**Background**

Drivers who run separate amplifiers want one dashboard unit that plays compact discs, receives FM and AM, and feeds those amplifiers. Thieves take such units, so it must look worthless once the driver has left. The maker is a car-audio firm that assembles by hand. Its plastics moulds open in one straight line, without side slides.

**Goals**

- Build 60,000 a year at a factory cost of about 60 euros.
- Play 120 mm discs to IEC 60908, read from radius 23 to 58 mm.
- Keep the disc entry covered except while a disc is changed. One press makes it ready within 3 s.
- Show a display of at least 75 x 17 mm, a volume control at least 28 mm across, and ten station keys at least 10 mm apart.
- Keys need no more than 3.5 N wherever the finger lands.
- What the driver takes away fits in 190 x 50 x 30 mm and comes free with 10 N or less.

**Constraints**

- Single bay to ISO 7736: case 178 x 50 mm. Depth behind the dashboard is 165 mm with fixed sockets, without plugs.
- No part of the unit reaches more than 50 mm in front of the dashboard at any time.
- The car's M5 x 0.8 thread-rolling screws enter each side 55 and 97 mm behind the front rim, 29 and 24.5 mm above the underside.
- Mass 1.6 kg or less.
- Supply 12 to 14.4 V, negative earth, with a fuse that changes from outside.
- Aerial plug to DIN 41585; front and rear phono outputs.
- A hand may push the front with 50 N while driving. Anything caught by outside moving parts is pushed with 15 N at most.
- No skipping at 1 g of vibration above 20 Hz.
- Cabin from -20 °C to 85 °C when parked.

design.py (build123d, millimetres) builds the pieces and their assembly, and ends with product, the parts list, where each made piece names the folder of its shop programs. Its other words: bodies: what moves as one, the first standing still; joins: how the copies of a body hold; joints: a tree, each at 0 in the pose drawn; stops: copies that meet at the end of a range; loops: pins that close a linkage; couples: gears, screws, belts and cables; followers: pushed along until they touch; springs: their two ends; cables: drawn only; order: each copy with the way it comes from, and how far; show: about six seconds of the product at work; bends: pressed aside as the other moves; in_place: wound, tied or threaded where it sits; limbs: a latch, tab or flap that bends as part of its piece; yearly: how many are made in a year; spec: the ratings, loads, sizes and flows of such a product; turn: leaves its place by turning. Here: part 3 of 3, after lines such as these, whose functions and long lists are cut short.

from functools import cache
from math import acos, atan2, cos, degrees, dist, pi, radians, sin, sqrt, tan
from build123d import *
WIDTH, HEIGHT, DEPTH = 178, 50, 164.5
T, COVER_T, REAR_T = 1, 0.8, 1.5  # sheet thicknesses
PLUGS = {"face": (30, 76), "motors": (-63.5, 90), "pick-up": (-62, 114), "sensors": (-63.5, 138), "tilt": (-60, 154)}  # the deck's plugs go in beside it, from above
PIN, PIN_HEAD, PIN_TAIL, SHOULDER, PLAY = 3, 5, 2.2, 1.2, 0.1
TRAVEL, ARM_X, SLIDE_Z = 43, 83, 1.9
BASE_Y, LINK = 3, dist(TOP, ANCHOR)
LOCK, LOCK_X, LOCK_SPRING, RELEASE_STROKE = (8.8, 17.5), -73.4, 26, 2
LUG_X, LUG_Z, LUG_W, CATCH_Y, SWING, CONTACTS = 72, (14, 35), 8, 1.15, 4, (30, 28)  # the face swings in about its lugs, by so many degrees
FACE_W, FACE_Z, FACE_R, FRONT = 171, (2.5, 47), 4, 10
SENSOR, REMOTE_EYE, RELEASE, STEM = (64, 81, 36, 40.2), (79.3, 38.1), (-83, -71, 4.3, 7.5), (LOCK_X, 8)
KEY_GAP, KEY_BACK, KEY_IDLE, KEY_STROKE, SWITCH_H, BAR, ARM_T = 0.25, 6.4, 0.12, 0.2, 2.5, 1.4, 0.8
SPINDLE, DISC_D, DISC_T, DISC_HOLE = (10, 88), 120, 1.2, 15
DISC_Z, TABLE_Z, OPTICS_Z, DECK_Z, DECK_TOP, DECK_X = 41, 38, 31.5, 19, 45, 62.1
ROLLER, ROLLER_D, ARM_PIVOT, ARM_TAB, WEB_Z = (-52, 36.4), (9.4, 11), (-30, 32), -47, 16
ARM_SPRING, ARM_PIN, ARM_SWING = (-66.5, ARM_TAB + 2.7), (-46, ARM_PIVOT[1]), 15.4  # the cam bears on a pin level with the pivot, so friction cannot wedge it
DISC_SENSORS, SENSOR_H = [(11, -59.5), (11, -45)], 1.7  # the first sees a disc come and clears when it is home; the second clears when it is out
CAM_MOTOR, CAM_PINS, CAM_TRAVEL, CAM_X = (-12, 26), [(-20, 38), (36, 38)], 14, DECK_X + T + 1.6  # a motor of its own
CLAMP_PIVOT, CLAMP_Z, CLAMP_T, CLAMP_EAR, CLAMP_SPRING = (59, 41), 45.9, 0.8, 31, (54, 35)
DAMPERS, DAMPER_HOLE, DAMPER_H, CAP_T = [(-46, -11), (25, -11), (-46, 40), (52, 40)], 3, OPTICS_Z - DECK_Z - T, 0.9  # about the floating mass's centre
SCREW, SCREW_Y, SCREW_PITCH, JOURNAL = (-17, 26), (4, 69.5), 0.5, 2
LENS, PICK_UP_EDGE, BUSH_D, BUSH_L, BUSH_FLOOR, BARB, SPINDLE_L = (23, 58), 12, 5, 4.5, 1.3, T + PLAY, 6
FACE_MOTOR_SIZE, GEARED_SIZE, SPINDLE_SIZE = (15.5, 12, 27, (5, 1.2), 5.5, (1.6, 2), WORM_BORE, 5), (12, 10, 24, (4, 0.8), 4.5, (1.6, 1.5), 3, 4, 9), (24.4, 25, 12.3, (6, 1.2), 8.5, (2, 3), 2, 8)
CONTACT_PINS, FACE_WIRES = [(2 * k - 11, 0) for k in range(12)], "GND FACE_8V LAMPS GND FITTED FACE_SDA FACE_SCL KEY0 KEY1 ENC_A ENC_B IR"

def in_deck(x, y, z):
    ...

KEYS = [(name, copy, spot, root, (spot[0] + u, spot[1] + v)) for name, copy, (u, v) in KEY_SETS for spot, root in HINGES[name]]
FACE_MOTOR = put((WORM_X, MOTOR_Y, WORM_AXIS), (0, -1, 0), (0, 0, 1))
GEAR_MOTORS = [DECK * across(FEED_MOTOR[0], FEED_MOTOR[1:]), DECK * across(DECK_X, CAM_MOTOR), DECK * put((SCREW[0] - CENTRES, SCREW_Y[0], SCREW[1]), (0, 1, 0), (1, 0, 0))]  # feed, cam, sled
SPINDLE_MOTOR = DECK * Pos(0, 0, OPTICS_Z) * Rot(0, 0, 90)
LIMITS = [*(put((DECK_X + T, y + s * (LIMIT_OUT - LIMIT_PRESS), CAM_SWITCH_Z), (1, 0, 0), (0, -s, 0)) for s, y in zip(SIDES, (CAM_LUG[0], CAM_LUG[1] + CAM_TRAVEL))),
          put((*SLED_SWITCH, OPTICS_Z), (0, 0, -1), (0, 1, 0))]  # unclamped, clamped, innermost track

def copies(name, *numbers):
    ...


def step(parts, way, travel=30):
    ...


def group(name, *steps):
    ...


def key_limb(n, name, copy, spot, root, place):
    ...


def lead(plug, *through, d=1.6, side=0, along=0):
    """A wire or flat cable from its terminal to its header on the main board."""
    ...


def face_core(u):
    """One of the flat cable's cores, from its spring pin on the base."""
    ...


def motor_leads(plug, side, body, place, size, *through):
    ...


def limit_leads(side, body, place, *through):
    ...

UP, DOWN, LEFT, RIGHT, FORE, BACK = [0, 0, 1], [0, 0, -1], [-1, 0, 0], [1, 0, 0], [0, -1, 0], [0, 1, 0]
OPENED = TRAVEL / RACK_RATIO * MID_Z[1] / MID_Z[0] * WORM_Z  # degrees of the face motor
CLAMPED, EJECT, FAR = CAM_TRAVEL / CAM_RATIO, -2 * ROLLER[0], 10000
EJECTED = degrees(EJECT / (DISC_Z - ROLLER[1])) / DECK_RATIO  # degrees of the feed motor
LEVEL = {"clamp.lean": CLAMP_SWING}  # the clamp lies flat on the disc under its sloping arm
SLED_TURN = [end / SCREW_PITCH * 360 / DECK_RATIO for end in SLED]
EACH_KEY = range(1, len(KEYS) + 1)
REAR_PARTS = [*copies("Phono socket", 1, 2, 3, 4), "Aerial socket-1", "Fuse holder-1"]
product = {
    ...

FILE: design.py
    "limbs": [key_limb(n, *key) for n, key in enumerate(KEYS, 1)],

    "springs": [
        {"copy": "Lock spring-1", "from": ["face", [LOCK_X, BASE_Y + T, LOCK_SPRING]], "to": ["lock", [LOCK_X, LOCK[0] + 2.2, LOCK_SPRING]]},
        {"copy": "Release spring-1", "from": ["face", [STEM[0], BASE_Y - 1.5, STEM[1]]], "to": ["release", [STEM[0], 0.6 - KEY_BACK, STEM[1]]]},
        {"copy": "Roller spring-1", "from": ["frame", in_deck(*ARM_SPRING, DECK_TOP - T)], "to": ["roller arm", in_deck(*ARM_SPRING, WEB_Z + T)]},
        {"copy": "Clamp spring-1", "from": ["optics", in_deck(*CLAMP_SPRING, OPTICS_Z + T)], "to": ["clamp arm", in_deck(*CLAMP_SPRING, CLAMP_Z)]},
        *({"copy": f"Float spring-{n}", "from": ["frame", in_deck(*spot, DECK_Z + T + CAP_T)], "to": ["optics", in_deck(*spot, OPTICS_Z)]} for n, spot in enumerate(DAMPERS, 1)),
    ],

    "cables": [
        *(face_core(u) for u, _ in CONTACT_PINS),
        lead("pick-up", ["pick-up", in_deck(3, LENS[0], SCREW[1] - 3), DOWN], ["frame", [0, 122, 15], LEFT], ["frame", [-45, PLUGS["pick-up"][1], 14], LEFT]),
        *(lead("sensors", ["frame", in_deck(*spot, DECK_TOP - PLAY), UP], ["frame", [0, SPINDLE[1] + spot[1], 47.6], LEFT], ["frame", [-52, 54 + k, 47.6], LEFT], ["frame", [-59, 66 + k, 30], DOWN],
               ["frame", [-57, 120, 20 + k], BACK], d=1.2, side=2 * k - 6) for k, spot in zip((0, 1.5), DISC_SENSORS)),
        *motor_leads("tilt", 0, "frame", FACE_MOTOR, FACE_MOTOR_SIZE),
        *motor_leads("motors", -4.5, "roller arm", GEAR_MOTORS[0], GEARED_SIZE, ((24, 46, 25), BACK), ((20, 62, 16), BACK), ((0, 74, 14), LEFT), ((-45, 78, 14), LEFT)),
        *motor_leads("motors", -1.5, "frame", GEAR_MOTORS[1], GEARED_SIZE, ((45, 66, 25), FORE), ((44, 59, 19), DOWN), ((30, 68, 14), LEFT), ((-45, 82, 14), LEFT)),
        *motor_leads("motors", 1.5, "optics", GEAR_MOTORS[2], GEARED_SIZE, ((-18, 60, 19), DOWN), ((-24, 72, 15), BACK), ((-45, 86, 14), LEFT)),
        *motor_leads("motors", 4.5, "optics", SPINDLE_MOTOR, SPINDLE_SIZE, ((-3, 90, 13), LEFT), ((-45, 92, 14), LEFT)),
        *limit_leads(1.5, "frame", LIMITS[0], ((80, 114, 19), DOWN), ((70, 130, 17), LEFT), ((-50, 127, 15), LEFT)),
        *limit_leads(4.5, "frame", LIMITS[1], ((80, 136, 19), DOWN), ((70, 136, 17), LEFT), ((-50, 130, 15), LEFT)),
        *limit_leads(-1.5, "optics", LIMITS[2], ((22, 104, 18), DOWN), ((0, 125, 15), LEFT), ((-50, 124, 15), LEFT)),
    ],
    "spec": {
        "size": [WIDTH, None, HEIGHT], "grams": 1450, "volts": 14.4, "watts": 12,
        "work": [{"drive": "face motor", "by": "motor", "out": "slide", "travel": TRAVEL, "newtons": 5, "rated": 3},
                 {"drive": "cam motor", "by": "motor", "out": "cam", "travel": CAM_TRAVEL, "newtons": 2, "rated": 85},  # half its stall torque, for a third of a second
                 {"drive": "sled motor", "by": "motor", "out": "pick-up", "travel": LENS[1] - LENS[0], "newtons": 0.6, "rated": 3}],
        "loads": [{"on": "Face shell-1", "newtons": 50, "way": BACK, "at": [15, -FRONT, 15]}],  # a hand on the face
    },
    "order": [
        group("roller", {"put": ["Roller shaft-1"]}, {"put": ["Roller-1"], "in_place": "poured"}, step("Shaft gear-1", RIGHT)),
        group("roller arm", {"put": ["Roller arm-1"]}, step("Cam pin-1", RIGHT), step(["Gear motor-1", "Gear motor shaft-1"], LEFT), step(copies("Motor screw", 3, 4), RIGHT, 5),
              {"put": ["Motor gear-1"], "path": [[4.3, 0, 0], [0, -30, 0]]}, step("@roller", UP), step("Shaft bush-1", LEFT), step("Shaft bush-2", RIGHT)),
        group("sled", {"put": ["Feed screw-1"]}, step("Shaft gear-2", FORE), step("Pick-up-1", BACK, 60), step("Sled leaf-2", DOWN), step("Deck screw-5", DOWN)),
        group("clamp arm", {"put": ["Clamp arm-1"]}, step("Clamp washer-1", FORE), step("Clamp-1", DOWN)),
        *(group(f"damper {n}", {"put": [f"Damper-{n}"]}, step(f"Damper cap-{n}", DOWN)) for n in (1, 2, 3, 4)),
        group("optics", {"put": ["Optical chassis-1"]}, step(["Spindle motor-1", "Spindle-1"], DOWN), step(copies("Spindle screw", 1, 2), UP),
              {"put": ["@sled"], "path": [[-6, 0, 0], [0, 0, -30]]}, step("Screw bush-1", FORE), step("Screw bush-2", BACK), step("Sled leaf-1", BACK), step("Deck screw-4", BACK),
              step(["Sled motor-1", "Sled motor shaft-1"], FORE), step(copies("Motor screw", 7, 8), BACK, 8), {"put": ["Motor gear-3"], "path": [[0, 4.4, 0], [0, 0, -30]]},
              step(["Limit switch-3", "Limit plunger-3"], DOWN), step("Deck screw-3", DOWN), step("Turntable-1", UP),
              step("@clamp arm", UP), step("Long rivet-3", LEFT), step("Long rivet-4", RIGHT), step("Clamp spring-1", RIGHT)),
        group("top plate", {"put": ["Disc guide-1"]}, step(copies("Disc sensor", 1, 2), UP), step("Top plate-1", UP)),
        group("deck", {"put": ["Deck frame-1"]}, step(["Gear motor-2", "Gear motor shaft-2"], LEFT), step(copies("Motor screw", 5, 6), RIGHT),
              step("@roller arm", DOWN), step("Long rivet-1", RIGHT, 8), step("Long rivet-2", LEFT, 8),
              *(step(f"@damper {n}", UP) for n in (1, 2, 3, 4)), step(copies("Float spring", 1, 2, 3, 4), UP),
              {"put": ["@optics"], "turn": {"at": in_deck(-DECK_X - T / 2, 0, OPTICS_Z + T / 2), "axis": FORE, "angle": 18}, "path": [[3.2, 0, 0], [0, 0, 30]]},
              *(step([f"Limit switch-{n}", f"Limit plunger-{n}"], RIGHT) for n in (1, 2)), step(copies("Deck screw", 1, 2), RIGHT),
              step("Cam slider-1", RIGHT), step(copies("Pivot rivet", 12, 13), RIGHT), step("Motor gear-2", RIGHT),
              step("Roller spring-1", LEFT), step("@top plate", UP), step(copies("Case screw", 7, 8), UP), step("Disc-1", FORE, 140)),
        group("main board", {"put": ["Main board-1"]}, step(REAR_PARTS, UP)),
        group("key board", {"put": ["Key board-1"]}, *(step([f"Switch-{n}", f"Switch button-{n}"], FORE) for n in EACH_KEY), step(["Encoder-1", "Encoder shaft-1"], FORE), step("Diffuser-1", FORE), step("Display-1", FORE)),
        group("face", {"put": ["Face shell-1"]}, step(["Number keys-1", "Left keys-1", "Key pair-1", "Key pair-2", "Open key-1", "Release button-1"], BACK), step("Release spring-1", BACK),
              step("@key board", BACK), step("Back cover-1", BACK), step(copies("Face screw", 1, 2, 3, 4, 5), BACK), step(["Window-1", "Sensor window-1"], FORE), step("Dial-1", FORE), step("Dial ring-1", FORE)),
        group("base", {"put": ["Base-1"]}, step("Contact strip-1", FORE), step("Lock arm-1", BACK), {"put": ["Pivot rivet-11"], "path": [[8, 0, 0], [0, 30, 0]]}, step("Lock spring-1", UP),
              {"put": ["Ejector-1"], "path": [[0, 1.3, 0], [0, 0, 30]]}, step("Ejector spring-1", UP), step(copies("Cushion", 1, 2), BACK)),
        group("clutch", {"put": ["Clutch pinion-1"]}, step("Clutch wheel-1", RIGHT), step("Clutch spring-1", RIGHT), step("Clutch washer-1", RIGHT)),
        group("face motor", {"put": ["Face motor-1", "Face motor shaft-1"]}, step("Worm-1", FORE)),
        {"put": ["Chassis-1"]}, {"put": ["Slide-1"], "path": [[0, 0, 18.5], [0, -150, 0]]}, step(copies("Pivot rivet", 1, 2, 3, 4), UP, 55), step("Magnet-1", UP),
        step("Link-1", RIGHT, 3), step("Link-2", LEFT, 3), step("Pivot rivet-5", RIGHT), step("Pivot rivet-6", LEFT),
        step("@clutch", RIGHT), step("Gear pin-1", RIGHT), step("@face motor", RIGHT), step(copies("Motor screw", 1, 2), FORE), step("Double gear-1", RIGHT), step("Gear pin-2", RIGHT),
        step("@main board", UP, 60), step(copies("Case screw", 1, 2, 3, 4), UP), step("Sub panel-1", FORE), step(copies("Case screw", 5, 6), FORE),
        step("@base", FORE), step(copies("Pivot rivet", 7, 9), LEFT), step(copies("Pivot rivet", 8, 10), RIGHT),
        step("@deck", UP, 60), step(copies("Case screw", 9, 10), UP), step("Rear plate-1", BACK), step(copies("Case screw", 11, 12, 13, 14), BACK), step("Fuse-1", BACK),
        step("Cover-1", UP, 60), step(copies("Case screw", 15, 16), LEFT), step(copies("Case screw", 17, 18), RIGHT),
        {"put": ["@face"], "turn": {"at": [LUG_X, BASE_Y, 25], "axis": UP, "angle": 3.2}, "path": [[-2.3, 0, 0], [0, -30, 0]]},
    ],
    "show": [
        {"light": True, "seconds": 0.4}, {"move": {"dial": 180}, "seconds": 0.5},
        *({"move": {f"key {len(KEYS)}": angle}, "seconds": 0.2} for angle in (key_limb(0, *KEYS[-1])["range"][1], 0)), {"move": {"face motor": OPENED}, "seconds": 1.5},
        {"move": {"feed motor": EJECTED}, "seconds": 0.8}, {"move": {"feed motor": 0}, "seconds": 0.8}, {"move": {"face motor": 0, **LEVEL}, "seconds": 1.2},
        {"move": {"cam motor": CLAMPED}, "seconds": 0.3}, {"move": {"spindle": 1080, "clamp.turn": -1080, "sled motor": SLED_TURN[1] / 2}, "seconds": 0.6, "steady": True},
    ],
}
